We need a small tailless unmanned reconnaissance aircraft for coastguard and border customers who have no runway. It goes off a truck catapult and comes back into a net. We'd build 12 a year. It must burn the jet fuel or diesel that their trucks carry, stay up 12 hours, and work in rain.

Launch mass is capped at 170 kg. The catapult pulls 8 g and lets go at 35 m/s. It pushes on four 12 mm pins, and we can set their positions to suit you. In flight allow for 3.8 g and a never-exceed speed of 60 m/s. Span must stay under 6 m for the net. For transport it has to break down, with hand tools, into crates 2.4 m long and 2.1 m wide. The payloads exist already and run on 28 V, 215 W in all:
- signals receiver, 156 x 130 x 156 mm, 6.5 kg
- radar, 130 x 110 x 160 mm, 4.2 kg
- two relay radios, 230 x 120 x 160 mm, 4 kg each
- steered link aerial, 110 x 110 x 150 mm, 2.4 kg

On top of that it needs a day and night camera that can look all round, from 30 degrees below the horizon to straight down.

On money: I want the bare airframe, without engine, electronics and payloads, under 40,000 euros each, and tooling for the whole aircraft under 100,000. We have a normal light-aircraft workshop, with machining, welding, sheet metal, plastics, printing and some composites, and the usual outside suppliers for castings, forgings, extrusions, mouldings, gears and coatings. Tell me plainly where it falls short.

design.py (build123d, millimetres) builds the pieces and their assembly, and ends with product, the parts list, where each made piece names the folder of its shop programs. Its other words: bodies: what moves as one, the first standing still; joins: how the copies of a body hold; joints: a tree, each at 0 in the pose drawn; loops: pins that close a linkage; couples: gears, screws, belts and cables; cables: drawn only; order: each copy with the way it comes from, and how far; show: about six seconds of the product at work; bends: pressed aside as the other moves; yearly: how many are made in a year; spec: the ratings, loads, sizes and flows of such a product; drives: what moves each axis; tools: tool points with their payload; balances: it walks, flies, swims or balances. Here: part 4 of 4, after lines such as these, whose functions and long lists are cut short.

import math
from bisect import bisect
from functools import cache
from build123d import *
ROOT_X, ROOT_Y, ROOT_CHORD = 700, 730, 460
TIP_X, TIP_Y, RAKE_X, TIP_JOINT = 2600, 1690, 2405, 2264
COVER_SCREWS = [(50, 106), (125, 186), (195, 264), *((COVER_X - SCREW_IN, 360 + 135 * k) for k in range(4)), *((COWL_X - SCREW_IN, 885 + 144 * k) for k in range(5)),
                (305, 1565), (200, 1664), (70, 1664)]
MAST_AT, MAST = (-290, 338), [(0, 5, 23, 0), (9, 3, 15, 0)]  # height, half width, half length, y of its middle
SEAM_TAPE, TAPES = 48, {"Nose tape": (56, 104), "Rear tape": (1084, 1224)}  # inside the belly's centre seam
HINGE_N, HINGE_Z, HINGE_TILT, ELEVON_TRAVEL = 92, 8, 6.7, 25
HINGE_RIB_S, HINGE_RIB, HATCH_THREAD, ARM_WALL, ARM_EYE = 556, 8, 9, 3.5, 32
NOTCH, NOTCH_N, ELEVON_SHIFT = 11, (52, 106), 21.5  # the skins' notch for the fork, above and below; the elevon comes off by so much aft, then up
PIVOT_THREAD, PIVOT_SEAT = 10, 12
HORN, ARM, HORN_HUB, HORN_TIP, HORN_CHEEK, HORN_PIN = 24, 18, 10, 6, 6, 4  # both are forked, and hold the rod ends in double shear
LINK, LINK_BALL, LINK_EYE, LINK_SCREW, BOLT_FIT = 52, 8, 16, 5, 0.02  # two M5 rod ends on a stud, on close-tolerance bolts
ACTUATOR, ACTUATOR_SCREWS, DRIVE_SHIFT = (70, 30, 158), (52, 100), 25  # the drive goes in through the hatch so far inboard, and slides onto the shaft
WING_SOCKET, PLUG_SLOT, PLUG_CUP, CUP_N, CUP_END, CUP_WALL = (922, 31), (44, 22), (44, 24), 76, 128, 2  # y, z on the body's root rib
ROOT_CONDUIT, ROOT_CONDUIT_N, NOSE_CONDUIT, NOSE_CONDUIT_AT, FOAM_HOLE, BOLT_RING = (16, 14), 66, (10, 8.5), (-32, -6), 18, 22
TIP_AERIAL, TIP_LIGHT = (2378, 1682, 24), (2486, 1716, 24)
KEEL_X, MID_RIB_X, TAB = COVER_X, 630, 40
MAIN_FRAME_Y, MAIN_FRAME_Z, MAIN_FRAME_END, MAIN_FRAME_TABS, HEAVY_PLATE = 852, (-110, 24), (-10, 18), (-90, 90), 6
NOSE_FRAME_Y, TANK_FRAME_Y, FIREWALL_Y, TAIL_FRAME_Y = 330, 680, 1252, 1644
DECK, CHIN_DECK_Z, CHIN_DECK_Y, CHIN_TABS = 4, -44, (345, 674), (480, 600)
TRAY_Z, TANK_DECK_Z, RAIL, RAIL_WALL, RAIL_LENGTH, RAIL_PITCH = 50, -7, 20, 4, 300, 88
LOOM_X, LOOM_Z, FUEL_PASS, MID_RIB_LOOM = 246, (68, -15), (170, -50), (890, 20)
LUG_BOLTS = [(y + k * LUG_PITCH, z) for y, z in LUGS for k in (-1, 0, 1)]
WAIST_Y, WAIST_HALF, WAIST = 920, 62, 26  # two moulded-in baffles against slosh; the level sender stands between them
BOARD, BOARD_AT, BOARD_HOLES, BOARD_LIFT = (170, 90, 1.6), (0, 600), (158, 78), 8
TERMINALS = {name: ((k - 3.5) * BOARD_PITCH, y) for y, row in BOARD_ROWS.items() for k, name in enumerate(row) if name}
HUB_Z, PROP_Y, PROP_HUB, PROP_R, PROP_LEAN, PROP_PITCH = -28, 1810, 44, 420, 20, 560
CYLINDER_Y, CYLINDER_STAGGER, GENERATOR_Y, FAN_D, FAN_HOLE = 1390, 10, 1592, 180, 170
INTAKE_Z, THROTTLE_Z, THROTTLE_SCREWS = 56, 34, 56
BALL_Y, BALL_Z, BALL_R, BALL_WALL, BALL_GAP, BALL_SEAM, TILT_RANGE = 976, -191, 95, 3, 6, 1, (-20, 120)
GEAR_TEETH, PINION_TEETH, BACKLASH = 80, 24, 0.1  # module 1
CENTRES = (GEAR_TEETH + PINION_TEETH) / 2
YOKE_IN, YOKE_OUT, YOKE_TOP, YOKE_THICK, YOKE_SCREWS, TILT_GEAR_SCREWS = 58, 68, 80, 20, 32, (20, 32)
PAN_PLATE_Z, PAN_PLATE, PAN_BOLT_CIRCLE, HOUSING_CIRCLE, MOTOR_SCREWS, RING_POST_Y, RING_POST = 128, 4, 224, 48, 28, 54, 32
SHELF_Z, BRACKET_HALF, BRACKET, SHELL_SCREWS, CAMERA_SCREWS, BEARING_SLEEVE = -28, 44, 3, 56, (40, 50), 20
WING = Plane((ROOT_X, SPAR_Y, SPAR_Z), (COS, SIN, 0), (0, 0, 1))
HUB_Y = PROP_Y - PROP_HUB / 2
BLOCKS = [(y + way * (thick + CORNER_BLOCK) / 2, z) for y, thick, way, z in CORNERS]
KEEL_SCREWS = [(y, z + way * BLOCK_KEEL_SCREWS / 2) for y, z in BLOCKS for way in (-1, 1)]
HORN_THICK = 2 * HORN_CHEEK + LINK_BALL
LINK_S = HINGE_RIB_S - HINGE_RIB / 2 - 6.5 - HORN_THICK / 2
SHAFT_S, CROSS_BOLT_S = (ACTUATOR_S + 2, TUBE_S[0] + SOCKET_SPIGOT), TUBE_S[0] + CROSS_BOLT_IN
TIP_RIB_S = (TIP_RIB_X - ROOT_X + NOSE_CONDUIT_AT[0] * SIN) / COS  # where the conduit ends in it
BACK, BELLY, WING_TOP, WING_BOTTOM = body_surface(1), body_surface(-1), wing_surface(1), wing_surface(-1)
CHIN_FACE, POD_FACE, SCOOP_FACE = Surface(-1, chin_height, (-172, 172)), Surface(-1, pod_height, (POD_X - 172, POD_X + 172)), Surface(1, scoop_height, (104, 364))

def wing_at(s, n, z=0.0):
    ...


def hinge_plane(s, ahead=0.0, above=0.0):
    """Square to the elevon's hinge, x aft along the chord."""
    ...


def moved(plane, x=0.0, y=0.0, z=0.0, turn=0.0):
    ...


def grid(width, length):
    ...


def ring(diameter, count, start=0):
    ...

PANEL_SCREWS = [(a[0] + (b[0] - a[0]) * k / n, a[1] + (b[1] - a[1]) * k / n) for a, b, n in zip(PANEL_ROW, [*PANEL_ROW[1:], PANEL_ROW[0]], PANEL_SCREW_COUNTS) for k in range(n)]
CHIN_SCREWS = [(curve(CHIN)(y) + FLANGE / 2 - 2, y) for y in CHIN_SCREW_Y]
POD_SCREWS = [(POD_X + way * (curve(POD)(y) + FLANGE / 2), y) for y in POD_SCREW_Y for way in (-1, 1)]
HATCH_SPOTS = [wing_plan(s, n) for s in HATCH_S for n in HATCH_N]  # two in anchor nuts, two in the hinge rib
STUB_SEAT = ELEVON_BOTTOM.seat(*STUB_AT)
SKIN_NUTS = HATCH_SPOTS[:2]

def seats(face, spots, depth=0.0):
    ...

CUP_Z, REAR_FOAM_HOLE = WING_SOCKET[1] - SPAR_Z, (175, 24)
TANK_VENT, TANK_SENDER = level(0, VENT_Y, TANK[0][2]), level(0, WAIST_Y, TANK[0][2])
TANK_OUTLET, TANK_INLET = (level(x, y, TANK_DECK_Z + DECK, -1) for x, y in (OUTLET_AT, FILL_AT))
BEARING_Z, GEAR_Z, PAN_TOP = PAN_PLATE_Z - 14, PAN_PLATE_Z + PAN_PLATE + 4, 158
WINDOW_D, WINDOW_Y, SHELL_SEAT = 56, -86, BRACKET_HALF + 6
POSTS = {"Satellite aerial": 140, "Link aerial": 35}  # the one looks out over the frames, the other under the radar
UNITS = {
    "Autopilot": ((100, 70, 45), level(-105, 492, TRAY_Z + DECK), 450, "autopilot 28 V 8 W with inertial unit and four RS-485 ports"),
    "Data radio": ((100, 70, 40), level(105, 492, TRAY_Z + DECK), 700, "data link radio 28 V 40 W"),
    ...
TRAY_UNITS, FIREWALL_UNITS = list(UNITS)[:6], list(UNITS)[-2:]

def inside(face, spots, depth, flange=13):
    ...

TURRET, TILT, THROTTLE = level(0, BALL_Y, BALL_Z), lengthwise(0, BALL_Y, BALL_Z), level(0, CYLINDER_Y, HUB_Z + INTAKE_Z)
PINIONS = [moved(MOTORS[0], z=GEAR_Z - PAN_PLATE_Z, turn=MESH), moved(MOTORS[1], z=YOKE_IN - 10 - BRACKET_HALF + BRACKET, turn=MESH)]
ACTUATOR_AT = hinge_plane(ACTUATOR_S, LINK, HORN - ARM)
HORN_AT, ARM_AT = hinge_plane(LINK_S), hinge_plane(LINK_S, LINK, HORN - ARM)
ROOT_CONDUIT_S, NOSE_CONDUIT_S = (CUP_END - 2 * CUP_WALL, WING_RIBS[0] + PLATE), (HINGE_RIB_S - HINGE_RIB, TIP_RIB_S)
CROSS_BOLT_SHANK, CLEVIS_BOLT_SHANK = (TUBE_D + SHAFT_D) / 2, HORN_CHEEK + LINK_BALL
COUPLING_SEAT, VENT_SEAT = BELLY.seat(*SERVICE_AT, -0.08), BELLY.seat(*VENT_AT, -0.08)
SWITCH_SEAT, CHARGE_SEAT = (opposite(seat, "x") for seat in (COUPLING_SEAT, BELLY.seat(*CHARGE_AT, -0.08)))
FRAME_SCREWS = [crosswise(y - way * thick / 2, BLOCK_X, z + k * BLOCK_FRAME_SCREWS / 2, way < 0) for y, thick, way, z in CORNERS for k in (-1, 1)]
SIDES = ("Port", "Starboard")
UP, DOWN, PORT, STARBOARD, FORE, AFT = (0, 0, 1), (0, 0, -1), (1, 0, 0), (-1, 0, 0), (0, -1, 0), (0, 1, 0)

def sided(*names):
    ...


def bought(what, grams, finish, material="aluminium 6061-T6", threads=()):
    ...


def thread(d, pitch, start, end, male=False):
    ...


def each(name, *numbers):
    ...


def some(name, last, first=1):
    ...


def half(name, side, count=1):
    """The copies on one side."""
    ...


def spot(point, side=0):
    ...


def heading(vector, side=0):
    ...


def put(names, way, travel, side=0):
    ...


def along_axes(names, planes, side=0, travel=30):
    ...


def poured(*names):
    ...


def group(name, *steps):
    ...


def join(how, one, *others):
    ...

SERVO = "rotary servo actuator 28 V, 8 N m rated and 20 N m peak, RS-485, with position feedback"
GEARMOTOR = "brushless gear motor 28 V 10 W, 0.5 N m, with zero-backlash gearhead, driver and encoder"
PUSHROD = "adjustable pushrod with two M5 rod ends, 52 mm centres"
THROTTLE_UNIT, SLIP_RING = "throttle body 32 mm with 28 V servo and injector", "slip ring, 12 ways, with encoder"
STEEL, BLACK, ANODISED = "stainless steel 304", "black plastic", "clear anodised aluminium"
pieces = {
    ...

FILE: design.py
    "Dowel": bought("bullet-nosed locating pin 8 x 60", 22, "stainless steel", STEEL), "Fork bush": bought("plain plastic bush 28 x 32 x 10", 3, BLACK, "PA6"),
    **{post: bought(f"hexagonal spacer M4 x {POSTS[name]}, male and female", grams, "aluminium", threads=[thread(4, 0.7, (0, 0, 0), (0, 0, -6), True), thread(4, 0.7, (0, 0, POSTS[name]), (0, 0, POSTS[name] - 10))])
       for post, name, grams in (("Aerial post", "Satellite aerial", 21), ("Link post", "Link aerial", 6))},
    "Land bead": bought("elastic polyurethane adhesive", 7, "black rubber", "rubber"),
    **{name: bought("elastic silicone adhesive, good to 230 C", grams, "black rubber", "silicone") for bead, grams in (("floor bead", 11), ("duct bead", 5)) for name in sided(bead)},
    **{name: bought("glass tape 38 mm, laid wet in elastic fuel-proof adhesive", grams, "black rubber", "rubber")
       for names, grams in ((sided("keel cleat"), 130), (sided("mid rib cleat"), 36), (sided("nose frame cleat", "tank frame cleat"), 10), (["Firewall cleat"], 70)) for name in names},
    "Cross bolt": bought("close-tolerance bolt 5 x 26, M5", 6, "steel", "alloy steel 42CrMo4", [thread(5, 0.8, (0, 0, -CROSS_BOLT_SHANK), (0, 0, -CROSS_BOLT_SHANK - 6), True)]),
    "Pushrod screw": bought("close-tolerance bolt 5 x 20, M5", 5, "steel", "alloy steel 42CrMo4", [thread(5, 0.8, (0, 0, -CLEVIS_BOLT_SHANK), (0, 0, -HORN_THICK), True)]),
    "Pivot bolt": bought("shoulder screw 12 x 19, M10", 38, "steel", "alloy steel 42CrMo4", [thread(PIVOT_THREAD, 1.5, (0, 0, -19), (0, 0, -35), True)]),
    "Root conduit": bought("nylon tube 16 x 1", 10, BLACK, "PA6"), "Nose conduit": bought("nylon tube 10 x 0.75", 29, BLACK, "PA6"),
    "Bolt ring": bought("sponge rubber washer 22 x 14", 1, "black rubber", "foam"),
    **{name: bought("polyester gap seal 14 x 0.5, self-adhesive along one edge", 11, BLACK, "PET") for name in sided("upper seal", "lower seal")},
    "Cove wiper": bought("self-adhesive EPDM sponge strip 24 x 4 with a slip film", 9, "black rubber", "foam"),
    **{name: bought(f"silicone sponge seal strip {size}, good to 230 C, squeezed by a third", grams, "black rubber", "silicone sponge")
       for name, size, grams in (("Firewall seal", "4 x 5", 6), ("Keel seal", "4 x 8", 6), ("Duct seal", "8 x 15", 25))},
    **{name: bought("glass tape 50 mm, laid in adhesive", grams, "white fabric", "fabric") for name, grams in zip(TAPES, (3, 7))},
    **{name: bought("rigid polyurethane pouring foam, 35 kg/m3", grams, "#d9c98a plastic", "foam")
       for core, grams in (("wing core", 180), ("nose core", 100), ("inner elevon core", 130), ("outer elevon core", 140)) for name in sided(core)},
    **{name: {**bought("wiper lip 21 x 1.5", 10, "black rubber", "rubber EPDM"), "flexible": True} for name in sided("slot seal")},
    "Heat shield": bought("aluminised glass-fibre heat shield mat 2 mm, self-adhesive", 110, "aluminium", "glass-fibre felt"),
    "Level sender": bought("spin-weld capacitive fuel level sender 5 V, 200 mm", 60, BLACK, "HDPE"),
    "Charging socket": bought("sealed two-pole charging socket 16 mm with cap, 5 A", 25, "stainless steel", STEEL, [thread(16, 1, (0, 0, -16), (0, 0, 0), True)]),
    "Actuator": bought(SERVO, 605, "#33363b paint"), "Actuator output": bought(SERVO, 25, "steel", STEEL),
    "Pushrod": bought(PUSHROD, 22, "stainless steel", STEEL), "Pushrod ball": bought(PUSHROD, 4, "steel", "bearing steel 100Cr6"),
    "Hinge swivel": bought("spherical plain bearing GE12 C, 12 x 22 x 10", 17, "steel", "bearing steel 100Cr6"),
    "Gearmotor": bought(GEARMOTOR, 110, "aluminium", threads=[thread(3, 0.5, (x, 0, 0), (x, 0, -7)) for x in (-MOTOR_SCREWS / 2, MOTOR_SCREWS / 2)]),
    "Gearmotor shaft": bought(GEARMOTOR, 6, "steel", STEEL),
    "Slip ring": bought(SLIP_RING, 40, BLACK), "Slip ring rotor": bought(SLIP_RING, 8, BLACK),
    "Camera": bought("day and night zoom camera 28 V 12 W with rate gyros and an optical stabiliser of 1 degree each way", 520, BLACK, threads=[thread(3, 0.5, (x, y, SHELF_Z), (x, y, SHELF_Z + 7)) for x, y in grid(*CAMERA_SCREWS)]),
    "Camera window": bought("coated optical window 56 x 3", 20, "clear", "glass"),
    "Lock nut": bought("bearing lock nut KM4, M20 x 1", 19, "steel", STEEL, [thread(20, 1, (0, 0, 0), (0, 0, 6))]),
    "Ring post": bought("spacer 8 x 4.3 x 32", 3, "aluminium"), "Board spacer": bought("spacer 6 x 3.2 x 8", 1, "aluminium"),
    "Socket": bought("keyed panel socket M12, 4 power poles of 6 A and 4 data poles", 18, "nickel", "brass C360", [thread(12, 1, (0, 0, -12), (0, 0, 0), True), thread(12, 1, (0, 0, 3), (0, 0, 13), True)]),
    "Wing plug": bought("keyed cable plug M12, 4 power poles of 6 A and 4 data poles", 22, BLACK, "PA6", [thread(12, 1, (0, 0, 3), (0, 0, 13))]),
    "Key switch": bought("sealed key switch 16 mm, two poles, three positions, 28 V 5 A", 35, "stainless steel", STEEL, [thread(16, 1, (0, 0, -16), (0, 0, 0), True)]),
    "Fuel coupling": bought("self-sealing bulkhead fuel coupling M16 with hose barb", 25, "stainless steel", STEEL, [thread(16, 1, (0, 0, -16), (0, 0, 0), True)]),
    "Vent outlet": bought("flanged hose stub 8 x 14", 2, "aluminium"), "Tank chock": bought("rubber block 30 x 24 x 70", 60, "black rubber", "rubber NBR"),
    "Grommet": bought("grommet 20 x 15 for a 4 mm panel", 2, "black rubber", "rubber NBR"), "Loom grommet": bought("grommet 34 x 29 for a 4 mm panel", 4, "black rubber", "rubber NBR"),
    "Rib grommet": bought("grommet 26 x 21 for a 6 mm panel", 3, "black rubber", "rubber NBR"), "Cable bush": bought("flanged cable bush 12 x 9 x 12", 1, BLACK, "PA6"),
    "Tank strap": bought("webbing strap 25 mm with cam buckle", 70, "#202124 fabric", "fabric"),
    "Tank vent": bought("spin-weld tank vent with roll-over valve", 30, "red plastic", "HDPE"),
    "Fuel outlet": bought("spin-weld hose barb with strainer", 8, BLACK, "HDPE"), "Fuel inlet": bought("spin-weld hose barb", 6, BLACK, "HDPE"),
    "Air data mast": bought("low blade air data probe with pressure and temperature sensors 5 V", 20, "#55575c paint"),
    "Tip light": bought("LED position and strobe light 28 V 2 W", 12, "white plastic", "PC"), "Tip aerial": bought("stand-by link receiver and magnetometer 28 V 1 W with patch aerial, 44 x 20", 14, BLACK, "FR4"),
}

bodies = {
    "airframe": ["Keel-1"],
    "propeller": ["Engine shaft-1", "Propeller-1", "Crush plate-1", "Spinner-1", "Spinner washer-1", "Spinner screw-1", *some("Propeller bolt", 6)],
    "throttle flap": ["Throttle flap-1"],
    "yoke": ["Yoke-1", "Cable bush-1", "Pan shaft-1", "Pan gear-1", "Gear set screw-1", "Lock nut-1", "Slip ring rotor-1", "Tilt gear-1",
             *(copy for name in ("Pan bearing inner", "Yoke screw", "Trunnion", "Tilt gear screw", "Tilt bearing inner") for copy in some(name, 2))],
    "ball": ["Camera bracket-1", "Camera-1", "Camera window-1", "Port ball half-1", "Starboard ball half-1", "Gearmotor-2", *each("Motor screw", 3, 4),
             "Port slot seal-1", "Starboard slot seal-1", *some("Shell dowel", 4), *some("Camera screw", 4), *some("Shell screw", 4), *some("Tilt bearing outer", 2), *some("Bearing sleeve", 2)],
    "pan pinion": ["Gearmotor shaft-1", "Pinion-1", "Pinion set screw-1"],
    "tilt pinion": ["Gearmotor shaft-2", "Pinion-2", "Pinion set screw-2"],
}
joints = [
    {"name": "propeller", "type": "hinge", "on": "airframe", "moves": "propeller", "at": spot((0, HUB_Y, HUB_Z)), "axis": AFT},
    {"name": "throttle", "type": "hinge", "on": "airframe", "moves": "throttle flap", "at": spot((0, CYLINDER_Y, HUB_Z + INTAKE_Z + THROTTLE_Z)), "axis": PORT, "range": [-40, 40]},
    {"name": "pan", "type": "hinge", "on": "airframe", "moves": "yoke", "at": spot((0, BALL_Y, BALL_Z)), "axis": UP},
    {"name": "tilt", "type": "hinge", "on": "yoke", "moves": "ball", "at": spot((0, BALL_Y, BALL_Z)), "axis": PORT, "range": list(TILT_RANGE)},
    {"name": "pan motor", "type": "hinge", "on": "airframe", "moves": "pan pinion", "at": spot(tuple(PINIONS[0].origin)), "axis": UP},
    {"name": "tilt motor", "type": "hinge", "on": "ball", "moves": "tilt pinion", "at": spot(tuple(PINIONS[1].origin)), "axis": PORT},
]
drives = [
    {"joint": "propeller", "by": ["Engine-1", "Engine shaft-1"], "rated": 24, "peak": 30, "speed": 33000},
    {"joint": "throttle", "by": ["Throttle body-1", "Throttle flap-1"], "rated": 0.5, "peak": 0.9, "speed": 200},
    {"joint": "pan", "by": ["Gearmotor-1", "Gearmotor shaft-1"], "rated": 1.6, "peak": 4, "speed": 90},
    {"joint": "tilt", "by": ["Gearmotor-2", "Gearmotor shaft-2"], "rated": 1.6, "peak": 4, "speed": 90},
]
joins = [
    *(pair for k in (1, 2) for pair in join("glue", f"Keel-{k}", "Main frame-1", "Nose frame-1", "Tank frame-1", "Firewall-1", "Chin deck-1", "Turret deck-1")),
    *join("glue", "Nose frame-1", "Tray rail-1"), *join("glue", "Tank frame-1", "Tray rail-2", "Tray rail-3"), *join("glue", "Firewall-1", "Tray rail-4"),
    *join("glue", "Firewall-1", "Firewall cleat-1", "Firewall seal-1"), *join("glue", "Chin land-1", "Nose frame-1", "Tank frame-1", *some("Chin nut", 2 * len(CHIN_SCREWS))),
    *join("press", "Firewall-1", *some("Mount nut", 4)), *join("press", "Camera bracket-1", *some("Shell dowel", 4)),
    *join("glue", "Starboard shoulder-1", "Air data mast-1"), *join("glue", "Port belly-1", "Vent outlet-1"), *join("glue", "Tank deck-1", *some("Tank chock", 4)),
    *join("weld", "Fuel tank-1", "Tank vent-1", "Level sender-1", "Fuel outlet-1", "Fuel inlet-1"), *join("glue", "Yoke-1", "Cable bush-1"),
    *(pair for band in some("Tank strap", 2) for pair in join("tie", band, "Fuel tank-1", "Tank deck-1")),  # drawn tight by cam buckles, which aren't drawn
    *join("glue", "Pan shaft-1", "Slip ring rotor-1"), *join("press", "Yoke-1", *some("Trunnion", 2)), *join("glue", "Camera window-1", "Port ball half-1"),
]
loops, wing_steps, belly_steps, shoulder_steps, closing_steps = [], [], [], [], []
LAND_SCREWS, CLEATS = COVER_SCREWS + PANEL_SCREWS, ("keel cleat", "mid rib cleat", "nose frame cleat", "tank frame cleat")
for side, Side in enumerate(SIDES):
    name, k = Side.lower(), side + 1
    own = lambda piece: f"{Side} {piece}-1"
    out, back = WING.x_dir, -WING.x_dir
    aft, below = hinge_plane(0).x_dir, -hinge_plane(0).y_dir
    horn, arm, shaft = f"Horn-{k}", f"Actuator arm-{k}", f"Drive shaft-{k}"
    horn_pin, arm_pin = half("Horn pin", side, 2)
    balls, rod_screws, bars, swivels, blocks, bolts = (half(piece, side, 2) for piece in ("Pushrod ball", "Pushrod screw", "Balance bar", "Hinge swivel", "Dowel block", "Wing bolt"))
    cradles, sockets = [f"Inner cradle-{k}", f"Actuator cradle-{k}"], [f"Drive socket-{k}", f"Pivot socket-{k}"]
    elevon_cores, wing_cores, seals = ([own(f"{a} {piece}") for a in kinds] for kinds, piece in ((("inner", "outer"), "elevon core"), (("wing", "nose"), "core"), (("upper", "lower"), "seal")))
    elevon_ribs, wing_ribs = ([f"{kind} rib {letter}-{k}" for letter in "ABCD"] for kind in ("Elevon", "Wing"))
    end_ribs, wipers = [f"Elevon inner rib-{k}", f"Elevon outer rib-{k}"], half("Cove wiper", side, 2)
    land_nuts, belly_nuts, skin_nuts = half("Land nut", side, len(LAND_SCREWS)), half("Belly nut", side, len(POD_SCREWS)), half("Skin nut", side, len(SKIN_NUTS))
    bodies[f"{name} elevon"] = [f"Torque tube-{k}", own("upper elevon"), own("lower elevon"), *elevon_cores, f"Fork bush-{k}", *elevon_ribs, *end_ribs, *bars, *sockets, f"Stub-{k}",
                                shaft, f"Cross bolt-{k}", f"Pivot bolt-{k}", horn, horn_pin, balls[0], rod_screws[0]]
    bodies[f"{name} arm"] = [f"Actuator output-{k}", arm, arm_pin, balls[1], rod_screws[1]]
    bodies[f"{name} link"] = [f"Pushrod-{k}"]
    axis = [v * (1 - 2 * side) for v in heading(out, side)]
    hinge = lambda plane: {"at": spot(tuple(plane.origin), side), "axis": axis}
    joints += [{"name": f"{name} elevon", "type": "hinge", "on": "airframe", "moves": f"{name} elevon", **hinge(hinge_plane(HINGE_RIB_S)), "range": [-ELEVON_TRAVEL, ELEVON_TRAVEL]},
               {"name": f"{name} arm", "type": "hinge", "on": "airframe", "moves": f"{name} arm", **hinge(ARM_AT)},
               {"name": f"{name} link", "type": "hinge", "on": f"{name} elevon", "moves": f"{name} link", **hinge(hinge_plane(LINK_S, 0, HORN))}]
    loops.append({"between": [f"{name} link", f"{name} arm"], **hinge(hinge_plane(LINK_S, LINK, HORN))})
    drives.append({"joint": f"{name} elevon", "by": [f"Actuator-{k}", f"Actuator output-{k}"], "rated": 10.5, "peak": 26, "speed": 110})  # 8 and 20 N m, levered 24 to 18
    joins += [
        *join("glue", f"Pod tray-{k}", f"Keel-{k}", f"Mid rib-{k}"), *join("glue", "Main frame-1", f"Mid rib-{k}"),
        *join("glue", f"Spar socket-{k}", f"Keel-{k}", f"Mid rib-{k}", f"Body root rib-{k}"),
        *join("glue", blocks[0], f"Body root rib-{k}"), *join("glue", blocks[1], f"Wing root rib-{k}", f"Dowel-{k}"),
        *join("glue", own("belly"), *map(own, CLEATS), "Firewall cleat-1", "Chin land-1", f"Body root rib-{k}", "Tail frame-1", own("shoulder"),
              *belly_nuts, *(f"{tape}-1" for tape in TAPES), "Heat shield-1"),
        *join("glue", f"Keel-{k}", f"Land bead-{k}", f"Keel seal-{k}"), *join("glue", f"Joiner-{k}", f"Joiner nose-{k}"),
        *([frame, own(tape), "glue"] for frame, tape in zip((f"Keel-{k}", f"Mid rib-{k}", "Nose frame-1", "Tank frame-1"), CLEATS)),
        *join("glue", "Hump cover-1", own("scoop"), own("floor bead"), own("duct bead")),
        *join("glue", own("inlet floor"), own("floor bead")), *join("glue", own("duct"), own("duct bead"), f"Duct seal-{k}"),
        *join("glue", own("land"), own("shoulder"), f"Land bead-{k}", f"Mid rib-{k}", "Tail frame-1", *land_nuts), *join("glue", own("shoulder"), f"Body root rib-{k}"),
        *join("glue", f"Main spar-{k}", f"Outer spar-{k}", f"Wing root rib-{k}", *wing_ribs[:3], f"Hinge rib-{k}", *cradles, f"Bolt ring-{k}"),
        *join("glue", f"Outer spar-{k}", wing_ribs[3], f"Tip rib-{k}", f"Spar plug-{k}"), *join("glue", f"Spar plug-{k}", f"Tip hinge arm-{k}"),
        *join("glue", f"Cove web-{k}", f"Hinge rib-{k}", *wing_ribs[1:3], wipers[0]), *join("glue", f"Outer cove web-{k}", *wing_ribs[2:], wipers[1]),
        *join("glue", f"Bay web-{k}", wing_ribs[0], f"Hinge rib-{k}"),
        *join("glue", f"Plug cup-{k}", f"Wing root rib-{k}", f"Root conduit-{k}"), *join("glue", wing_ribs[0], f"Root conduit-{k}"), *join("glue", f"Hinge rib-{k}", f"Nose conduit-{k}"),
        *(pair for core in wing_cores for pair in join("glue", core, own("upper wing"), own("lower wing"), f"Main spar-{k}")), *join("glue", wing_cores[1], f"Outer spar-{k}"),
        *(pair for core, bar in zip(elevon_cores, bars) for pair in join("glue", core, own("upper elevon"), own("lower elevon"), f"Torque tube-{k}", bar)),
        *(pair for skin, seal in zip(("upper wing", "lower wing"), seals)
          for pair in join("glue", own(skin), f"Wing root rib-{k}", *wing_ribs, f"Hinge rib-{k}", f"Tip rib-{k}", f"Bay web-{k}", f"Cove web-{k}", f"Outer cove web-{k}", f"Closing rib-{k}", seal)),
        *join("glue", own("lower wing"), own("upper wing"), *skin_nuts), *join("glue", own("upper wing"), *cradles), *join("glue", own("lower elevon"), own("upper elevon"), f"Stub-{k}"),
        *join("glue", own("tip"), own("tip window"), f"Tip aerial-{k}", f"Tip light-{k}"), *join("press", f"Hinge rib-{k}", swivels[0]), *join("press", f"Tip hinge arm-{k}", swivels[1]),
        *join("glue", f"Torque tube-{k}", *elevon_ribs, *sockets, f"Fork bush-{k}"), *(pair for skin in ("upper elevon", "lower elevon") for pair in join("glue", own(skin), *elevon_ribs, *end_ribs)),
        *join("glue", bars[0], *elevon_ribs[:2]), *join("glue", bars[1], *elevon_ribs[2:]),
        *join("press", horn_pin, horn, shaft), *join("press", arm_pin, arm, f"Actuator output-{k}"),
        *join("press", f"Trunnion-{k}", f"Tilt bearing inner-{k}"), *join("glue", own("ball half"), f"Bearing sleeve-{k}", own("slot seal")),
        *join("press", "Pan housing-1", f"Pan bearing outer-{k}"), *join("press", "Pan shaft-1", f"Pan bearing inner-{k}"),
    ]
    charging = [put("Charging socket-1", CHARGE_SEAT.z_dir, 40), put("Service nut-3", -CHARGE_SEAT.z_dir, 40)] if side else []
    belly_steps += [
        group(f"{name} belly", put(own("belly"), UP, 10), *along_axes(belly_nuts, inside(BELLY, POD_SCREWS, 0), side, 15),
              put(("Fuel coupling-1", "Key switch-1")[side], COUPLING_SEAT.z_dir, 40, side), put(f"Service nut-{k}", -COUPLING_SEAT.z_dir, 40, side), *charging),
        put(f"@{name} belly", DOWN, 300)]
    shoulder_steps += [
        group(f"{name} shoulder", put(own("land"), UP, 10), *along_axes(land_nuts, inside(BACK, LAND_SCREWS, 0), side, 15), put(own("shoulder"), UP, 200)), put(f"@{name} shoulder", UP, 400)]
    wing_steps += [
        group(f"{name} elevon", put(f"Torque tube-{k}", UP, 10), put(f"Fork bush-{k}", out, 630, side), put(elevon_ribs[1], back, 560, side), put(elevon_ribs[0], back, 120, side),
              put(elevon_ribs[2], out, 620, side), put(elevon_ribs[3], out, 80, side), put(bars[0], back, 570, side), put(bars[1], out, 570, side), put(end_ribs[1], out, 40, side),
              put(sockets[0], back, 40, side), put(sockets[1], out, 40, side), put(own("lower elevon"), DOWN, 60), put(end_ribs[0], UP, 60), put(own("upper elevon"), UP, 60),
              poured(*elevon_cores), put(f"Stub-{k}", STUB_SEAT.z_dir, 20, side)),
        group(f"{name} drive", put([f"Actuator-{k}", f"Actuator output-{k}"], UP, 10), put(arm, out, 30, side), put(arm_pin, aft, 30, side),
              put([f"Pushrod-{k}", *balls], -below, 30, side), put(rod_screws[1], out, 30, side), put(horn, below, 30, side), put(rod_screws[0], out, 30, side)),
        group(f"{name} lower wing", put(own("lower wing"), UP, 10), *along_axes(skin_nuts, inside(WING_BOTTOM, SKIN_NUTS, 0), side, 15)),
        group(f"{name} tip", put(own("tip"), UP, 10), put([f"Tip aerial-{k}", f"Tip light-{k}"], UP, 40), put(own("tip window"), UP, 20)),
        # The wing is closed and foamed first; then the elevon is hung, and its drive goes in through the hatch.
        group(f"{name} wing", put(f"Main spar-{k}", UP, 10), put(wing_ribs[0], back, 340, side), put(f"Wing root rib-{k}", back, 60, side), put(blocks[1], UP, 40), put(f"Dowel-{k}", back, 70, side),
              put(f"Plug cup-{k}", UP, 40), put(f"Root conduit-{k}", out, 200, side), put(f"Bolt ring-{k}", DOWN, 15),
              *(put(piece, out, 860, side) for piece in (*cradles, f"Hinge rib-{k}", *wing_ribs[1:3])),
              put(f"Outer spar-{k}", out, 1000, side), put(wing_ribs[3], out, 330, side), put(f"Nose conduit-{k}", out, 1200, side),
              put([f"Cove web-{k}", f"Outer cove web-{k}", f"Bay web-{k}"], WING.y_dir, 220, side), put(wipers, WING.y_dir, 20, side), put(swivels[0], back, 20, side),
              put(f"@{name} lower wing", DOWN, 120), put(f"Closing rib-{k}", UP, 60), put(own("upper wing"), UP, 100), poured(*wing_cores),
              put(f"Tip rib-{k}", out, 80, side), put(f"Spar plug-{k}", out, 50, side), put(f"Tip hinge arm-{k}", out, 60, side), put(swivels[1], out, 20, side),
              {"put": [f"@{name} elevon"], "path": [heading(aft * ELEVON_SHIFT, side), [0, 0, 160]]}, put(f"Pivot bolt-{k}", out, 45, side),
              {"put": [shaft], "path": [heading(back * (SHAFT_S[1] - HINGE_RIB_S + 14), side), [0, 0, -60]]}, put(f"Cross bolt-{k}", below, 45, side),
              {"put": [f"@{name} drive"], "path": [heading(back * DRIVE_SHIFT, side), heading(below * 80, side)]}, put(half("Actuator screw", side, 4), below, 55, side), put(horn_pin, below, 45, side),
              put(seals[0], UP, 15), put(seals[1], DOWN, 15),
              put(f"@{name} tip", out, 120, side), put(half("Tip screw", side, 2), DOWN, 30), put(own("hatch"), DOWN, 30), *along_axes(half("Hatch screw", side, 4), seats(WING_BOTTOM, HATCH_SPOTS), side)),
        put(f"Wing plug-{k}", PORT, 15, side), put(f"@{name} wing", out, 280, side), put(bolts[1], DOWN, 45)]
    closing_steps += [
        *along_axes(half("Chin screw", side, len(CHIN_SCREWS)), seats(BELLY, CHIN_SCREWS), side, 20), put(own("pod"), DOWN, 260), *along_axes(half("Fairing screw", side, len(POD_SCREWS)), seats(BELLY, POD_SCREWS), side, 20),
        put(own("panel"), UP, 150), *along_axes(half("Panel screw", side, len(PANEL_SCREWS)), seats(BACK, PANEL_SCREWS), side, 20),
        *along_axes(half("Cover screw", side, len(COVER_SCREWS)), seats(BACK, COVER_SCREWS), side, 20)]


def fit_unit(name, travel, copy=1):
    first = 4 * (list(UNITS).index(name) if copy == 1 else len(UNITS))
    way = UNITS[name][1].z_dir
    posts = [put(some("Link post" if name == "Link aerial" else "Aerial post", 4), way, 20)] if name in POSTS else []
    return [*posts, put(f"{name}-{copy}", way, travel), put(some("Unit screw", first + 4, first + 1), way, 20)]


def frame_steps(side):
    k, out = side + 1, WING.x_dir
    screws = half("Block screw", side, len(KEEL_SCREWS + FRAME_SCREWS))
    return [put(half("Corner block", side, len(BLOCKS)), STARBOARD, 30, side), put(screws[:len(KEEL_SCREWS)], PORT, 25, side), *along_axes(screws[len(KEEL_SCREWS):], FRAME_SCREWS, side, 25),
            put(f"Pod tray-{k}", PORT, 30, side), put(f"Mid rib-{k}", PORT, 30, side), put(f"Rib grommet-{k}", PORT, 20, side),
            put(f"Spar socket-{k}", out, 520, side), put(f"Body root rib-{k}", out, 40, side),
            put(half("Dowel block", side, 2)[0], UP, 40), put(f"Joiner-{k}", out, 260, side), put(f"Joiner nose-{k}", out, 20, side), put(half("Wing bolt", side, 2)[0], DOWN, 40),
            put(half("Launch lug", side, 2), DOWN, 90), put(half("Lug bolt", side, len(LUG_BOLTS)), PORT, 30, side), put(half("Lug nut", side, len(LUG_BOLTS)), STARBOARD, 15, side),
            put(f"Socket-{k}", PORT, 25, side), put(f"Socket nut-{k}", STARBOARD, 15, side)]


order = [
    group("firewall", put("Firewall-1", UP, 10), put(some("Mount nut", 4), FORE, 15)),
    {"put": ["Keel-1"]}, put("Main frame-1", STARBOARD, 400), *(put(name, STARBOARD, 30) for name in ("Nose frame-1", "Tank frame-1", "@firewall", "Chin deck-1", "Turret deck-1")),
    put("Keel-2", STARBOARD, 400), put(some("Grommet", 3) + some("Loom grommet", 2), AFT, 20), *frame_steps(0), *frame_steps(1),
    put("Nose ballast-1", UP, 300), put(some("Ballast screw", 4), FORE, 30),
    *(step for name in (*FIREWALL_UNITS, "Nose payload") for step in fit_unit(name, 70)),
    poured(*some("Land bead", 2), *(f"{name}-1" for name in sided(*CLEATS)), "Firewall cleat-1"),
    group("chin land", put("Chin land-1", UP, 10), *(step for side in (0, 1) for step in along_axes(half("Chin nut", side, len(CHIN_SCREWS)), inside(BELLY, CHIN_SCREWS, 0), side, 15))),
    put("@chin land", DOWN, 200),
    *belly_steps, put([f"{tape}-1" for tape in TAPES], UP, 15), put("Heat shield-1", UP, 20), put("Tail frame-1", UP, 300), *shoulder_steps,
    put("Firewall seal-1", UP, 20), put(some("Keel seal", 2), UP, 20), put("Air data mast-1", BACK.seat(*MAST_AT).z_dir, 20),
    put("Vent outlet-1", VENT_SEAT.z_dir, 25),
    group("pan drive", put("Pan housing-1", UP, 10), put(["Pan bearing outer-1", "Pan bearing inner-1"], UP, 25), put(["Pan bearing outer-2", "Pan bearing inner-2"], UP, 25),
          put("Turret plate-1", UP, 20), put(some("Housing screw", 3), UP, 20), put(["Gearmotor-1", "Gearmotor shaft-1"], DOWN, 40), put(each("Motor screw", 1, 2), UP, 20),
          put("Pinion-1", UP, 25), put("Pinion set screw-1", PINIONS[0].x_dir, 12), put(some("Turret isolator", 4), DOWN, 15), put(some("Turret isolator", 8, 5), UP, 15)),
    group("camera", put("Camera bracket-1", UP, 10), put("Camera-1", UP, 20), put(some("Camera screw", 4), DOWN, 20), put(["Gearmotor-2", "Gearmotor shaft-2"], STARBOARD, 30),
          put(each("Motor screw", 3, 4), PORT, 20), put("Pinion-2", PORT, 25), put("Pinion set screw-2", PINIONS[1].x_dir, 12),
          put(each("Shell dowel", 1, 2), PORT, 12), put(each("Shell dowel", 3, 4), STARBOARD, 12)),
    *(group(f"{Side.lower()} shell", put(f"{Side} ball half-1", UP, 10), put([f"Bearing sleeve-{side + 1}", f"{Side} slot seal-1"], STARBOARD, 30, side))
      for side, Side in enumerate(SIDES)),
    group("turret", put("Yoke-1", UP, 10), put("Cable bush-1", DOWN, 20), put("Pan shaft-1", UP, 20), put(some("Yoke screw", 2), UP, 20), put("Tilt gear-1", DOWN, 70),
          put(["Trunnion-1"], PORT, 30), put(["Trunnion-2"], STARBOARD, 30), put(some("Tilt gear screw", 2), PORT, 25),
          put(["Tilt bearing inner-1", "Tilt bearing outer-1"], PORT, 15), put(["Tilt bearing inner-2", "Tilt bearing outer-2"], STARBOARD, 15),
          put("@camera", DOWN, 100), put("@port shell", PORT, 110), put("Camera window-1", STARBOARD, 70), put("@starboard shell", STARBOARD, 110),
          put(each("Shell screw", 1, 2), PORT, 45), put(each("Shell screw", 3, 4), STARBOARD, 45),
          put("@pan drive", UP, 80), put("Pan gear-1", UP, 45), put("Gear set screw-1", PORT, 14), put("Lock nut-1", UP, 15), put("Ring post-1", UP, 15),
          put(["Slip ring-1", "Slip ring rotor-1"], UP, 30), put("Ring screw-1", UP, 50)),
    put("@turret", DOWN, 300), put(some("Turret screw", 4), DOWN, 30),
    group("engine", put(["Engine-1", "Engine shaft-1"], UP, 10), put(["Throttle body-1", "Throttle flap-1"], UP, 60), put(some("Throttle screw", 2), UP, 25)),
    group("engine module", put("Engine plate-1", UP, 10), put(some("Isolator", 4), FORE, 15), put(some("Isolator", 8, 5), AFT, 15), put(some("Engine spacer", 4), AFT, 15),
          put("@engine", AFT, 30), put(some("Engine bolt", 4), FORE, 65)),
    put("@engine module", UP, 450), {"put": each("Isolator bolt", 2, 4), "path": [[0, 62, 0], [0, 0, 300]]},
    *({"put": [bolt], "path": [[0, 62, 0], [way * 110, 0, 36], [0, 0, 400]]} for bolt, way in zip(each("Isolator bolt", 1, 3), (-1, 1))),
    put(some("Tray rail", 3), UP, 320), {"put": ["Tray rail-4"], "path": [[0, -15, 0], [0, 0, 320]]},
    group("tank", put("Fuel tank-1", UP, 10), put(["Fuel outlet-1", "Fuel inlet-1"], DOWN, 20), put("Tank vent-1", UP, 20), put("Level sender-1", UP, 210),
          put("Tank deck-1", DOWN, 30),
          put(some("Tank chock", 4), UP, 80), {"put": some("Tank strap", 2), "in_place": "tied"}),
    put("@tank", UP, 320), put(some("Tray screw", 16, 9), UP, 300),
    group("avionics", put("Avionics tray-1", UP, 10), *(step for name in TRAY_UNITS for step in fit_unit(name, 70)), put(some("Board spacer", 4), UP, 15), put("Power board-1", UP, 60),
          put(some("Board screw", 4), UP, 25)),
    put("@avionics", UP, 260), put(some("Tray screw", 8), UP, 20), *fit_unit("Engine controller", 70),
    *(step for name in ("Chin payload", "Link aerial", "Pod payload") for step in fit_unit(name, 260)), *fit_unit("Pod payload", 260, 2),
    *wing_steps, put("Chin fairing-1", DOWN, 260),
    group("cover", put("Hump cover-1", UP, 10), put(["Port scoop-1", "Starboard scoop-1"], UP, 200), poured(*(f"{name}-1" for name in sided("floor bead", "duct bead"))),
          put([f"{name}-1" for name in sided("inlet floor", "duct")], DOWN, 200), put(some("Duct seal", 2), DOWN, 20)),
    put("@cover", UP, 340), *closing_steps,
    put("Propeller-1", AFT, 80), put("Crush plate-1", AFT, 30), put(some("Propeller bolt", 6), AFT, 80), put("Spinner-1", AFT, 90), put("Spinner washer-1", AFT, 65), put("Spinner screw-1", AFT, 90),
]


def cable(d, *points, side=0, finish="black rubber", on=("airframe",)):
    """A lead through points; the last body of on carries the rest of them."""
    way = [Vector(p) for p in points]
    legs = [(b - a).normalized() for a, b in zip(way, way[1:])]
    turns = [legs[0], *((a + b).normalized() for a, b in zip(legs, legs[1:])), legs[-1]]
    return {"d": d, "finish": finish, "through": [[on[min(k, len(on) - 1)], spot(tuple(p), side), heading(turn, side)] for k, (p, turn) in enumerate(zip(way, turns))]}


def socket(name, x=0.0, y=0.0):
    """Out of a box's socket, leaning toward x, y."""
    (_, _, height), base = UNITS[name][:2]
    return [moved(base, x / 8, y / 8, height + 8).origin, moved(base, x, y, height + 26).origin]


def terminal(name, rise=30, side=0):
    x, y = (a + b for a, b in zip(BOARD_AT, TERMINALS[name]))
    top = TRAY_Z + DECK + BOARD_LIFT + BOARD[2]
    return [(x * (1 - 2 * side), y, top), (x * (1 - 2 * side), y, top + rise)]


def mirrored(points, side=1):
    return [(x * (1 - 2 * side), y, z) for x, y, z in map(tuple, points)]


def trunk(lane):
    """Over the tray and through the tank frame, in one of seven lanes."""
    x, z = (a + b for a, b in zip((LOOM_X - 8, LOOM_Z[0]), ring(19, 7, 20)[lane]))
    return [(110, 628, 122 + 3 * lane), (195, 626, 114 + 3 * lane), (x, 642, z + 20), (x, TANK_FRAME_Y - 8, z), (x + 1, TANK_FRAME_Y + 10, z)]


def over_frame(lane):
    """Along the keel, above the main frame."""
    x, z = ring(16, 7, 20)[lane]
    return [(LOOM_X + 2 + x, y, height + z) for y, height in ((780, 48), (MAIN_FRAME_Y, 40))]

def to_engine(lane, way):
    """On through the firewall, in one of three ways; the fourth is the middle."""
    x, z = [*ring(7, 3), (0, 0)][way]
    return [*trunk(lane), *over_frame(lane), (LOOM_X + x, 1050, 4 + z), *((LOOM_X + x, FIREWALL_Y + y, LOOM_Z[1] + z) for y in (-60, -10, 14))]


def to_wing(lane, aft):
    """Through the keel and the mid rib to the socket at the wing's root."""
    return [*trunk(lane), (252, 740 + aft, 52), (KEEL_X + 10, 768 + aft, 44), (340, 782 + aft, 44), (460, 800 + aft, 44), (570, 852 + aft, 34),
            (MID_RIB_X, MID_RIB_LOOM[0] + aft, MID_RIB_LOOM[1]), (662, WING_Y - 6 + aft / 2, WING_Z), (SOCKET_END, WING_Y + aft / 2, WING_Z)]


def in_wing_root(aft, up=0):
    """From the plug, with slack in its cup, through the conduit to the actuator's bay."""
    return [(PLUG_END, WING_Y + aft / 2, WING_Z + up / 2), *(wing_at(s, ROOT_CONDUIT_N + n + aft, CUP_Z + up) for s, n in ((102, -4), *((s + k, 0) for s, ks in zip(ROOT_CONDUIT_S, ((-4, 16), (-20, 0))) for k in ks)))]


def to_tip(aside):
    """Over the spar in the actuator's bay, then through the conduit in the wing's nose."""
    n, z = NOSE_CONDUIT_AT
    over = [(326, 54, 24), (342, 24, 26), (358, -10, 23), (376, -31, 10), (400, -35, -1), (500, -35, -5)]
    return [*(wing_at(s + aside, k, height) for s, k, height in over), *(wing_at(s, n, z + aside) for s in (NOSE_CONDUIT_S[0] - 8, NOSE_CONDUIT_S[0] + 20, TIP_RIB_S - 20, TIP_RIB_S + 24))]


def in_ball(*points):
    return [TURRET.from_local_coords(p) for p in points]


def from_controller(side=0):
    return mirrored(socket("Engine controller", 12 * (1 - 2 * side)), side)


SOCKET_END, PLUG_END, (WING_Y, WING_Z) = ROOT_X - 12, ROOT_X + 43, WING_SOCKET
PLUG_Y = [CYLINDER_Y + way * CYLINDER_STAGGER for way in (1, -1)]
HOSE, SPARK = "#c9a227 rubber", "red rubber"

# Rails
#   28 V bus, 18 A: starter-generator and its controller, by a 20 A fuse. The battery (25.2 V, 14 Ah, 25 A fuse inside) feeds the bus through a diode:
#     it starts the engine and backs the generator up, and is charged on the ground through the socket in the belly.
#   5 V, 0.5 A: from the autopilot, for the satellite aerial and the air data mast; from the engine controller, for the level sender.
# Each branch leaves the power board by a fuse in a holder; wings, engine, key switch, payloads and both supplies have plugs that don't fit each other's places
#   elevons, 7 A each: wing socket and plug, then the actuator (driver and position sensor inside, 5.5 A peak)
#   tips, 1 A each: by other poles of the same plugs, receiver with magnetometer and light
#   turret, 5 A: pan gearmotor, then by the slip ring the camera and tilt gearmotor (drivers and encoders inside, 1 A peak each)
#   pods, nose and chin, 3 A each: payloads; radio, 5 A: data radio and link aerial; computer, 3 A; autopilot, 2 A
#   engine, 5 A: engine controller, which reads crank sensor and level sender, drives fuel pump, ignition, injector and throttle servo, and has a start lead to the rectifier
# Start lock: the power board enables the controller's start, by a wire in the engine branch's lead, once the nose and chin branches have each drawn 0.2 A; it holds until the key is turned off.
# Each wing, the engine controller and the data radio has its own RS-485 lead to the autopilot. Only payloads and turret need the board's CAN pair.
# Video runs from the slip ring to the payload computer, and on to the data radio.
# Stop: the key switch. Off: the battery's output is shut. On: the bus is live, but starter, pump and ignition are dead. Armed: the engine branch is closed.
#   In flight the autopilot stops the engine through its controller. No drive has a brake.
# The looms' braided sleeves and ties, and the edge strip in the plates' large openings, aren't drawn
# Fuel: filled and drained by the coupling in the belly; tank, pump with filter and shut-off valve ahead of the firewall, injector. The tank vents through the belly.
cables = [
    cable(7, *socket("Rectifier", 10, 4), (206, 604, 124), *to_engine(4, 3)[2:], (240, 1300, -6), (230, 1380, 8), (200, 1480, 8), (110, 1530, 8), (46, 1560, 8), (34, GENERATOR_Y, HUB_Z + 34)),
    cable(7, *socket("Rectifier", -10, 4), (116, 606, 138), (72, 628, 118), *terminal("rectifier")[::-1]),
    cable(6, *terminal("battery", 50), (58, 534, 150), (48, 470, 164), (22, 420, 168), *socket("Battery", 4, 6)[::-1]),
    cable(4, *terminal("autopilot", 44), (-50, 540, 134), *socket("Autopilot", 6, 10)[::-1]),
    cable(5, *terminal("radio", 44), (30, 546, 136), (70, 520, 138), *socket("Data radio", -6, 10)[::-1]),
    cable(4, *terminal("computer"), (-110, 582, 128), *socket("Payload computer", 10)[::-1]),
    cable(5, *terminal("nose payload", 60), (-58, 530, 164), (-34, 420, 178), (0, NOSE_FRAME_Y, 160), (0, 220, 130), (0, 156, 106), (0, 136, 72), *socket("Nose payload", 0, 10)[::-1]),
    cable(5, *terminal("chin payload", 34), (84, 548, 122), (160, 532, 118), (198, 506, 92), (200, 500, 52), (186, 520, 0), (146, 546, -44), (108, 520, -80), (82, 460, -112), (76, 424, -186),
          (50, 410, -232), *socket("Chin payload", 12)[::-1]),
    cable(3, *socket("Satellite aerial", -10), (-44, 492, 232), (-84, 492, 186), *socket("Autopilot", 4)[::-1]),
    cable(3, BACK.seat(*MAST_AT, 8).origin, (-290, 358, 14), (-284, 400, 6), (-KEEL_X, 420, 5), (-216, 470, 14), (-202, 490, 52), (-186, 490, 108), (-140, 490, 134), *socket("Autopilot", -10)[::-1]),
    cable(5, *socket("Data radio", 10), (160, 490, 120), (200, 490, 90), (208, 492, 52), (190, 524, -20), (150, 550, -70), (90, 552, -120), (72, 548, -214), (46, 542, -248),
          *socket("Link aerial", 14)[::-1]),
    cable(3, *socket("Payload computer", 4, -10), (-120, 552, 146), (-30, 530, 158), (60, 510, 146), *socket("Data radio", -10)[::-1]),
    cable(3, *socket("Autopilot", 10, -8), (-56, 462, 138), (56, 462, 134), *socket("Data radio", -10, -8)[::-1]),
    cable(4, *terminal("key switch", 44), (-100, 620, 146), (-190, 560, 128), (-238, 542, 90), (-246, 534, 44), (-KEEL_X, 530, 12), (-294, 528, -4), SWITCH_SEAT.offset(-48).origin, SWITCH_SEAT.offset(-30).origin),
    cable(3, *socket("Battery", -10, 4), (-90, 420, 156), (-180, 470, 116), (-206, 498, 52), (-222, 510, 18), (-KEEL_X, 520, 6), (-296, 522, -8), SWITCH_SEAT.offset(-46).origin, SWITCH_SEAT.offset(-30).origin),
    cable(4, *socket("Battery", -10, -4), (-100, 404, 152), (-188, 462, 110), (-208, 488, 52), (-208, 450, 14), (-204, 404, 0), CHARGE_SEAT.offset(-44).origin, CHARGE_SEAT.offset(-24).origin),

    cable(5, *terminal("turret", 40), *trunk(3), *over_frame(3), (240, 900, -10), (190, 930, -28), (110, 950, -27), (50, 970, -24), (14, BALL_Y, -24)),
    cable(3, *mirrored([*mirrored(socket("Payload computer", -8, 6)), (206, 622, 120), *trunk(3)[2:], *over_frame(3), (240, 900, -10), (190, 930, -28), (110, 950, -27), (50, 970, -24), (14, BALL_Y, -24)])),
    cable(3, (10, BALL_Y + 10, -24), (36, BALL_Y + 16, -26), (54, BALL_Y + 4, -44), (55, BALL_Y - 4, -66), (44, BALL_Y - 36, -84), (17, BALL_Y - CENTRES + 6, -85)),
    cable(3, *in_ball((0, 0, PAN_TOP - 14), (0, 0, YOKE_TOP), (0, 0, YOKE_TOP - 13), (-12, -3, 55), (-38, -8, 40), (-48, -10, 16), (-44, -4, 2), (-30, 0, 0)), on=["yoke"] * 6 + ["ball"]),
    cable(3, *in_ball((-10, 38, -14), (-10, 50, -26), (-12, 44, -48), (-10, 12, -CENTRES), (8, 0, -CENTRES)), on=["ball"]),

    cable(4, *terminal("engine", 26), (-40, 618, 110), (-22, 608, 128), *socket("Engine controller", -6, -4)[::-1]),
    cable(3, *socket("Autopilot", 10, 8), (-60, 550, 146), (-16, 598, 146), *socket("Engine controller", -4, 4)[::-1]),
    cable(3, *socket("Engine controller", 8, 4), (60, 596, 146), (130, 580, 138), *socket("Rectifier", -10, -4)[::-1]),
    cable(3, *socket("Engine controller", 0, 12), (0, 624, 186), (0, 656, 212), (-4, 700, 218), (-44, 790, 220), (-48, 880, 215), (-23, WAIST_Y, 213)),
    cable(4, *from_controller(), *trunk(5), *over_frame(5), (LOOM_X, 1000, 0), (LOOM_X, 1100, -28), (190, 1140, -60), (60, 1150, -72), *socket("Fuel pump", 10)[::-1]),
    cable(4, *from_controller(1), *to_engine(4, 0), (246, 1296, -26), (226, 1312, -50), *mirrored(socket("Ignition unit", -10)[::-1]), side=1),
    cable(4, *from_controller(1), *to_engine(5, 1), (226, 1294, -4), (150, 1304, 8), (92, 1302, 14), (60, 1304, 54), (10, 1326, 70), (-32, 1350, 64), (-38, CYLINDER_Y - 15, 62), side=1),
    cable(3, *from_controller(1), *to_engine(6, 2), (240, 1310, -8), (230, 1380, 6), (200, 1476, 6), (100, 1520, -6), (56, 1546, -24), (33, 1550, HUB_Z), side=1),
    cable(3, (30, CYLINDER_Y - 15, 70), (24, 1356, 72), (0, 1346, 72), (-26, 1360, 68), (-30, 1384, 60), (-30, CYLINDER_Y, 49)),
    cable(5, *socket("Ignition unit", -6, 8), (-230, 1332, -64), (-252, 1352, -42), (-248, PLUG_Y[1] - 6, HUB_Z), (-226, PLUG_Y[1], HUB_Z), finish=SPARK),
    cable(5, *socket("Ignition unit", 12), (-150, 1314, -62), (-80, 1298, -54), (80, 1296, -54), (170, 1310, -70), (230, 1336, -60), (252, 1370, -40), (248, PLUG_Y[0] - 6, HUB_Z), (226, PLUG_Y[0], HUB_Z),
          finish=SPARK),
    cable(7, TANK_OUTLET.offset(14).origin, TANK_OUTLET.offset(24).origin, (-10, 1170, -46), (-22, 1200, -52), finish=HOSE),
    cable(7, (22, 1200, -50), (30, 1178, -50), (60, 1160, -50), (130, 1170, -50), (166, 1210, -50), *((FUEL_PASS[0], FIREWALL_Y + y, FUEL_PASS[1]) for y in (-10, 12)),
          (156, 1288, -36), (110, 1298, -6), (78, 1298, 22), (52, 1304, 56), (10, 1326, 58), (-24, 1354, 46), (-28, CYLINDER_Y - 7, 42), finish=HOSE),
    cable(7, COUPLING_SEAT.offset(-26).origin, COUPLING_SEAT.offset(-48).origin, (290, 532, 0), (240, 548, 4), (190, 576, -40), (150, 630, -84), (140, 690, -84), (140, 730, -56),
          TANK_INLET.offset(14).origin, finish=HOSE),
    cable(6, moved(TANK_VENT, 23, 0, 5).origin, (96, 852, 216), (172, 830, 172), (234, 812, 130), (254, 804, 84), (254, 800, 0), (238, 794, -76), VENT_SEAT.offset(-34).origin,
          VENT_SEAT.offset(-14).origin, finish=HOSE),
]
for side, name in enumerate(("port", "starboard")):
    from_autopilot = [*socket("Autopilot", 0, 12), (-90, 548, 146), *([] if side else [(20, 596, 156)])]
    cables += [
        cable(5, *terminal(f"{name} wing", 34, side), *to_wing(0, 3), side=side),
        cable(3, *mirrored(from_autopilot, side), *to_wing(1, -3)[side:], side=side),
        cable(5, *terminal(f"{name} pod", 34, side), *trunk(2), *over_frame(2), (LOOM_X, 930, 60), (KEEL_X, 968, 68), (300, 970, 56), (322, 966, 22), (346, 970, -26), (364, 980, -80), (366, 986, -134),
              (390, 988, -170), *socket("Pod payload", 0, -10)[::-1], side=side),
        cable(5, *in_wing_root(3), wing_at(326, 61, 13), wing_at(342, 45, 9), ACTUATOR_AT.offset(-ACTUATOR[2] - 10).origin, side=side),
        cable(3, *in_wing_root(-2, 2), *to_tip(2), wing_at(1840, -27, -2), wing_at(1864, -16, 2), wing_at(1874, 6, 9), (TIP_AERIAL[0] + 4, TIP_AERIAL[1] - 10, TIP_AERIAL[2] + 3), side=side),
        cable(2, *in_wing_root(-2, -2), *to_tip(-2), wing_at(1850, -27, -6), wing_at(1920, -10, -4), (TIP_LIGHT[0] - 14, TIP_LIGHT[1] - 6, TIP_LIGHT[2] - 10), (*TIP_LIGHT[:2], TIP_LIGHT[2] - 6), side=side),
    ]

AIR_IN, AIR_OUT = (280, 940, (BACK.z(280, 940) + SCOOP_FACE.z(280, 940)) / 2), (FAN_HOLE / 2 - 15, TAIL_FRAME_Y, HUB_Z)  # the cooling air's way

product = {
    "name": "Tailless reconnaissance aircraft",
    "yearly": 12,
    "pieces": pieces, "bodies": bodies, "joins": joins, "joints": joints, "loops": loops, "drives": drives, "order": order, "cables": cables,
    "couples": [{"follows": "pan motor", "drive": "pan", "ratio": -GEAR_TEETH / PINION_TEETH, "between": ["Pinion-1", "Pan gear-1"]},
                {"follows": "tilt motor", "drive": "tilt", "ratio": GEAR_TEETH / PINION_TEETH, "between": ["Pinion-2", "Tilt gear-1"]}],
    "bends": [[f"{name}-1", "Pan shaft-1"] for name in sided("slot seal")],
    "balances": True,
    "tools": [{"on": "Camera-1", "at": spot((0, BALL_Y + WINDOW_Y, BALL_Z)), "payload_kg": 0}],
    "show": [{"move": {"propeller": 720, "throttle": 35, "port elevon": 22, "starboard elevon": 22, "tilt": 40}, "seconds": 1.5, "steady": True},
             {"move": {"propeller": 1440, "port elevon": -22, "starboard elevon": 22, "pan": 90, "tilt": 60}, "seconds": 1.5, "steady": True},
             {"move": {"propeller": 2160, "port elevon": 22, "starboard elevon": -22, "pan": 220, "tilt": 100}, "seconds": 1.5, "steady": True},
             {"move": {"propeller": 2880, "throttle": 0, "port elevon": 0, "starboard elevon": 0, "pan": 360, "tilt": 0}, "seconds": 1.5, "steady": True}],
    # With the fixed ballast, the nose and chin payloads bring the balance to 964 behind the nose; it must not fly without them or their equal.
    # The neutral point lies at 1026, and at 1007 with the wing's bending at 60 m/s.
    # The engine's heads and the lagging of its exhaust run at 200 C; crankcase and shrouds are cooler.
    "spec": {"grams": 120000, "size": [2 * TIP_X, None, None], "volts": 28, "hot": {"Engine-1": 200},
             "flows": [{"of": "air", "in": spot(AIR_IN, side), "out": spot(AIR_OUT, side), "bore": 4} for side in (0, 1)]},
}
